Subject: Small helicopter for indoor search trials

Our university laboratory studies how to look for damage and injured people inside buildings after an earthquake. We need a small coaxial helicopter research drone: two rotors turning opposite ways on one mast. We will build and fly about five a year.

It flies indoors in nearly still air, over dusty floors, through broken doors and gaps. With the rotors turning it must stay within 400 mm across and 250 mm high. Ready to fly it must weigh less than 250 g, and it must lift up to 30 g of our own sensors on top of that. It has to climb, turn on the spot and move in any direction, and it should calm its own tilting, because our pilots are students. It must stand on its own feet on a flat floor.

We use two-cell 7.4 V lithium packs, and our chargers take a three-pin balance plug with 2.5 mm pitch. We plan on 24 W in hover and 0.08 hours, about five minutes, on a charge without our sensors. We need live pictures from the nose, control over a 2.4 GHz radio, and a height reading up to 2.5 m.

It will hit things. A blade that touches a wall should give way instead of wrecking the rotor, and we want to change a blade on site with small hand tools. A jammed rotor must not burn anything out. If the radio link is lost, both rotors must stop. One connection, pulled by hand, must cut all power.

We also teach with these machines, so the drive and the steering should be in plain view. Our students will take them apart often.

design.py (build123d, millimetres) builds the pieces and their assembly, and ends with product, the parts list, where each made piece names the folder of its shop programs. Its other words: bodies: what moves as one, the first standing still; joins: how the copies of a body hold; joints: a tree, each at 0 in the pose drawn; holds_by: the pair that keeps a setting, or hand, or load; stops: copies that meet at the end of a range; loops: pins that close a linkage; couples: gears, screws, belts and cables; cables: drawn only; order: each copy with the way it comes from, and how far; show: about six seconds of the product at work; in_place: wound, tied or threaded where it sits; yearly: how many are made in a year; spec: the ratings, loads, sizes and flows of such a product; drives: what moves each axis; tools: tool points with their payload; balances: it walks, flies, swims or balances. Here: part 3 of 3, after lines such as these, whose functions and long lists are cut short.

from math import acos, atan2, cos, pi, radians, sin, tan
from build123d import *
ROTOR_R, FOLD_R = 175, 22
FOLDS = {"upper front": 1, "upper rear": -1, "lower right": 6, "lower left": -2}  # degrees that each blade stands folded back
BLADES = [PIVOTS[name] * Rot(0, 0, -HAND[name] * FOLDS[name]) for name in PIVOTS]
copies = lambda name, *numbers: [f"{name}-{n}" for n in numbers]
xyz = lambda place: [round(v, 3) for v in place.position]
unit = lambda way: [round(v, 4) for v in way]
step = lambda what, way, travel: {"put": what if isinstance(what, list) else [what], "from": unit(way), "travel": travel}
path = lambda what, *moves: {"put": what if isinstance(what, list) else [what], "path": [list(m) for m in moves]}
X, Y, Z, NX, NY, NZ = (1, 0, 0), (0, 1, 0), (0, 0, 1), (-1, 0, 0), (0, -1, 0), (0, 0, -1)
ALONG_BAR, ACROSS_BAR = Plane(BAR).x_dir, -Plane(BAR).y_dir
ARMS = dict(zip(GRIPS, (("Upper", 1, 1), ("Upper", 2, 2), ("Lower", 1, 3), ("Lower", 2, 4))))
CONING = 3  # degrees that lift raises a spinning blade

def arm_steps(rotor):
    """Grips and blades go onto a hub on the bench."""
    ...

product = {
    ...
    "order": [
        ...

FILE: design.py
        {"group": "steering", "steps": [
            {"put": ["Servo plate-1"]},
            step(["Servo-1", "Servo output-1"], Y, 28),
            step(copies("Roll servo screw", 1, 2), NX, 12),
            step("Leg clamp-2", X, 15),
            step(copies("Plate screw", 3, 4), NX, 12),
            step("@roll horn", NX, 6),
            step("Horn screw-1", NX, 6),
            step("Roll cradle-1", NX, 8),
            step(copies("Arm nut", 1, 3), NX, 30),
            step(copies("Arm nut", 2, 4), NX, 30),
            step(["Servo-2", "Servo output-2"], NX, 18),
            step(copies("Pitch servo screw", 1, 2), NY, 15),
            step(copies("Pitch servo nut", 1, 3), Y, 12),
            step(copies("Pitch servo nut", 2, 4), Y, 12),
            step("@pitch horn", NY, 6),
            step("Horn screw-2", NY, 6),
            step("Battery carrier-1", NY, 28),
            step(copies("Arm nut", 5, 7), NY, 8),
            step(copies("Arm nut", 6, 8), NY, 8),
            step("Leg hoop-2", Z, 95)]},
        {"group": "nose", "steps": [
            {"put": ["Leg clamp-1"]},
            step("Leg hoop-1", Z, 95),
            step("Nose plate-1", NX, 30),
            step(copies("Plate screw", 1, 2), NX, 12),
            step(["Camera-1", *copies("Spacer", 1, 2, 3)], NX, 12),
            step("Control board-1", NX, 10),
            step(copies("Board screw", 1, 2, 3), NX, 10)]},
        {"group": "stabilizer", "steps": [
            {"put": ["Yoke-1"]},
            *[step(f"{name}-{n}", way * side, 6) for name, way in (("Ball stud", ACROSS_BAR), ("Bar rod", ALONG_BAR), ("Weight", ALONG_BAR)) for n, side in ((1, 1), (2, -1))]]},
        *[{"group": f"{name} blade", "steps": [{"put": [f"{kind} blade-{n}"]}, step(f"{kind} tip cap-{n}", Plane(place).x_dir, 10), step(f"Pivot bush-{k}", NZ, 5)]} for (name, (kind, n, k)), place in zip(ARMS.items(), BLADES)],
        # Both rotors are pinned on the bench, each pin pressed against an anvil, and go onto the mast complete
        {"group": "lower rotor", "steps": [{"put": ["Lower hub-1"]}, step("Hub nut-1", NZ, 7), *arm_steps("Lower")]},
        {"group": "upper rotor", "steps": [
            {"put": ["Upper hub-1"]},
            step("Ball stud-3", ACROSS_BAR, 6),
            step("Ball stud-4", -ACROSS_BAR, 6),
            step("Head-1", Z, 20),
            step("Feathering pin-1", X, 22),
            step("@stabilizer", Z, 12),
            step("Teeter pin-1", -ACROSS_BAR, 14),
            step("Link-1", ACROSS_BAR, 5),
            *arm_steps("Upper")]},
        {"put": ["Deck-1"]},
        step("@drive", Z, 30),
        step(copies("Frame screw", 1, 2, 3, 4), NZ, 8),
        step("@steering", NZ, 30),
        step(copies("Clamp screw", 1, 2, 3, 4), Z, 8),
        step("@nose", NZ, 30),
        step(copies("Clamp screw", 5, 6, 7, 8), Z, 8),
        step(copies("Spacer", 4, 5, 6), Z, 5),
        path("Driver board-1", (0, 0, 3), (25, 0, 0)),
        step(copies("Board screw", 4, 5, 6), Z, 10),
        step(copies("Board nut", 1, 2, 3), NZ, 4),
        step("Receiver-1", X, 12),
        step("Height sensor-1", NZ, 10),
        path("Buffer capacitor-1", (0, 0, -5), (-15, 0, 0)),
        step("Rate gyro-1", Z, 8),
        step("Lower sleeve-1", Z, 80),
        step("@lower rotor", Z, 64),
        step("Hub set screw-1", X, 8),
        step("Neck sleeve-1", Z, 50),
        step("Upper sleeve-1", Z, 36),
        step("@upper rotor", Z, 14),
        step("Set screw-3", Y, 6),
        step("Battery-1", NY, 30),
        step("Pack shell-1", NZ, 12),
        {"put": copies("Cable tie", 1, 2), "in_place": "tied"},
        step("Fuse-1", NX, 10),
        {"put": ["Leg tie-1"], "in_place": "tied"},
        step(["Power plug-1", "Driver plug-1", "Balance plug-1"], NY, 10),
        step("Signal plug-1", NY, 10),
    ],
    "show": [
        {"move": {"upper rotor": 360, "lower rotor": 360, **{f"{name} fold": -FOLDS[name] for name in ARMS}, **{f"{name} flap": CONING for name in ARMS}}, "seconds": 1.5, "steady": True},
        {"move": {"upper rotor": 900, "lower rotor": 900, "battery roll": 20, "teeter": 10}, "seconds": 1.2, "steady": True},
        {"move": {"upper rotor": 1440, "lower rotor": 1440, "battery roll": -20, "teeter": -10}, "seconds": 1.2, "steady": True},
        {"move": {"upper rotor": 1980, "lower rotor": 1980, "battery roll": 0, "battery pitch": 20, "teeter": 0}, "seconds": 1.2, "steady": True},
        {"move": {"upper rotor": 2520, "lower rotor": 2520, "battery pitch": -20}, "seconds": 1.2, "steady": True},
    ],
    "spec": {
        "grams": 231, "volts": 7.4, "watts": 24, "run_hours": 0.08,
        # Each blade's lift at full throttle, three quarters of the way out, and the pull of its spin
        "loads": [{"on": f"{kind} blade-{n}", "newtons": newtons, "way": way, "at": xyz(place * Pos(share * ROTOR_R - FOLD_R, 0, -2))}
                  for (kind, n, _), place in zip(ARMS.values(), BLADES) for newtons, way, share in ((0.95, Z, 0.75), (23, unit(Plane(place).x_dir), 0.5))],
    },
}
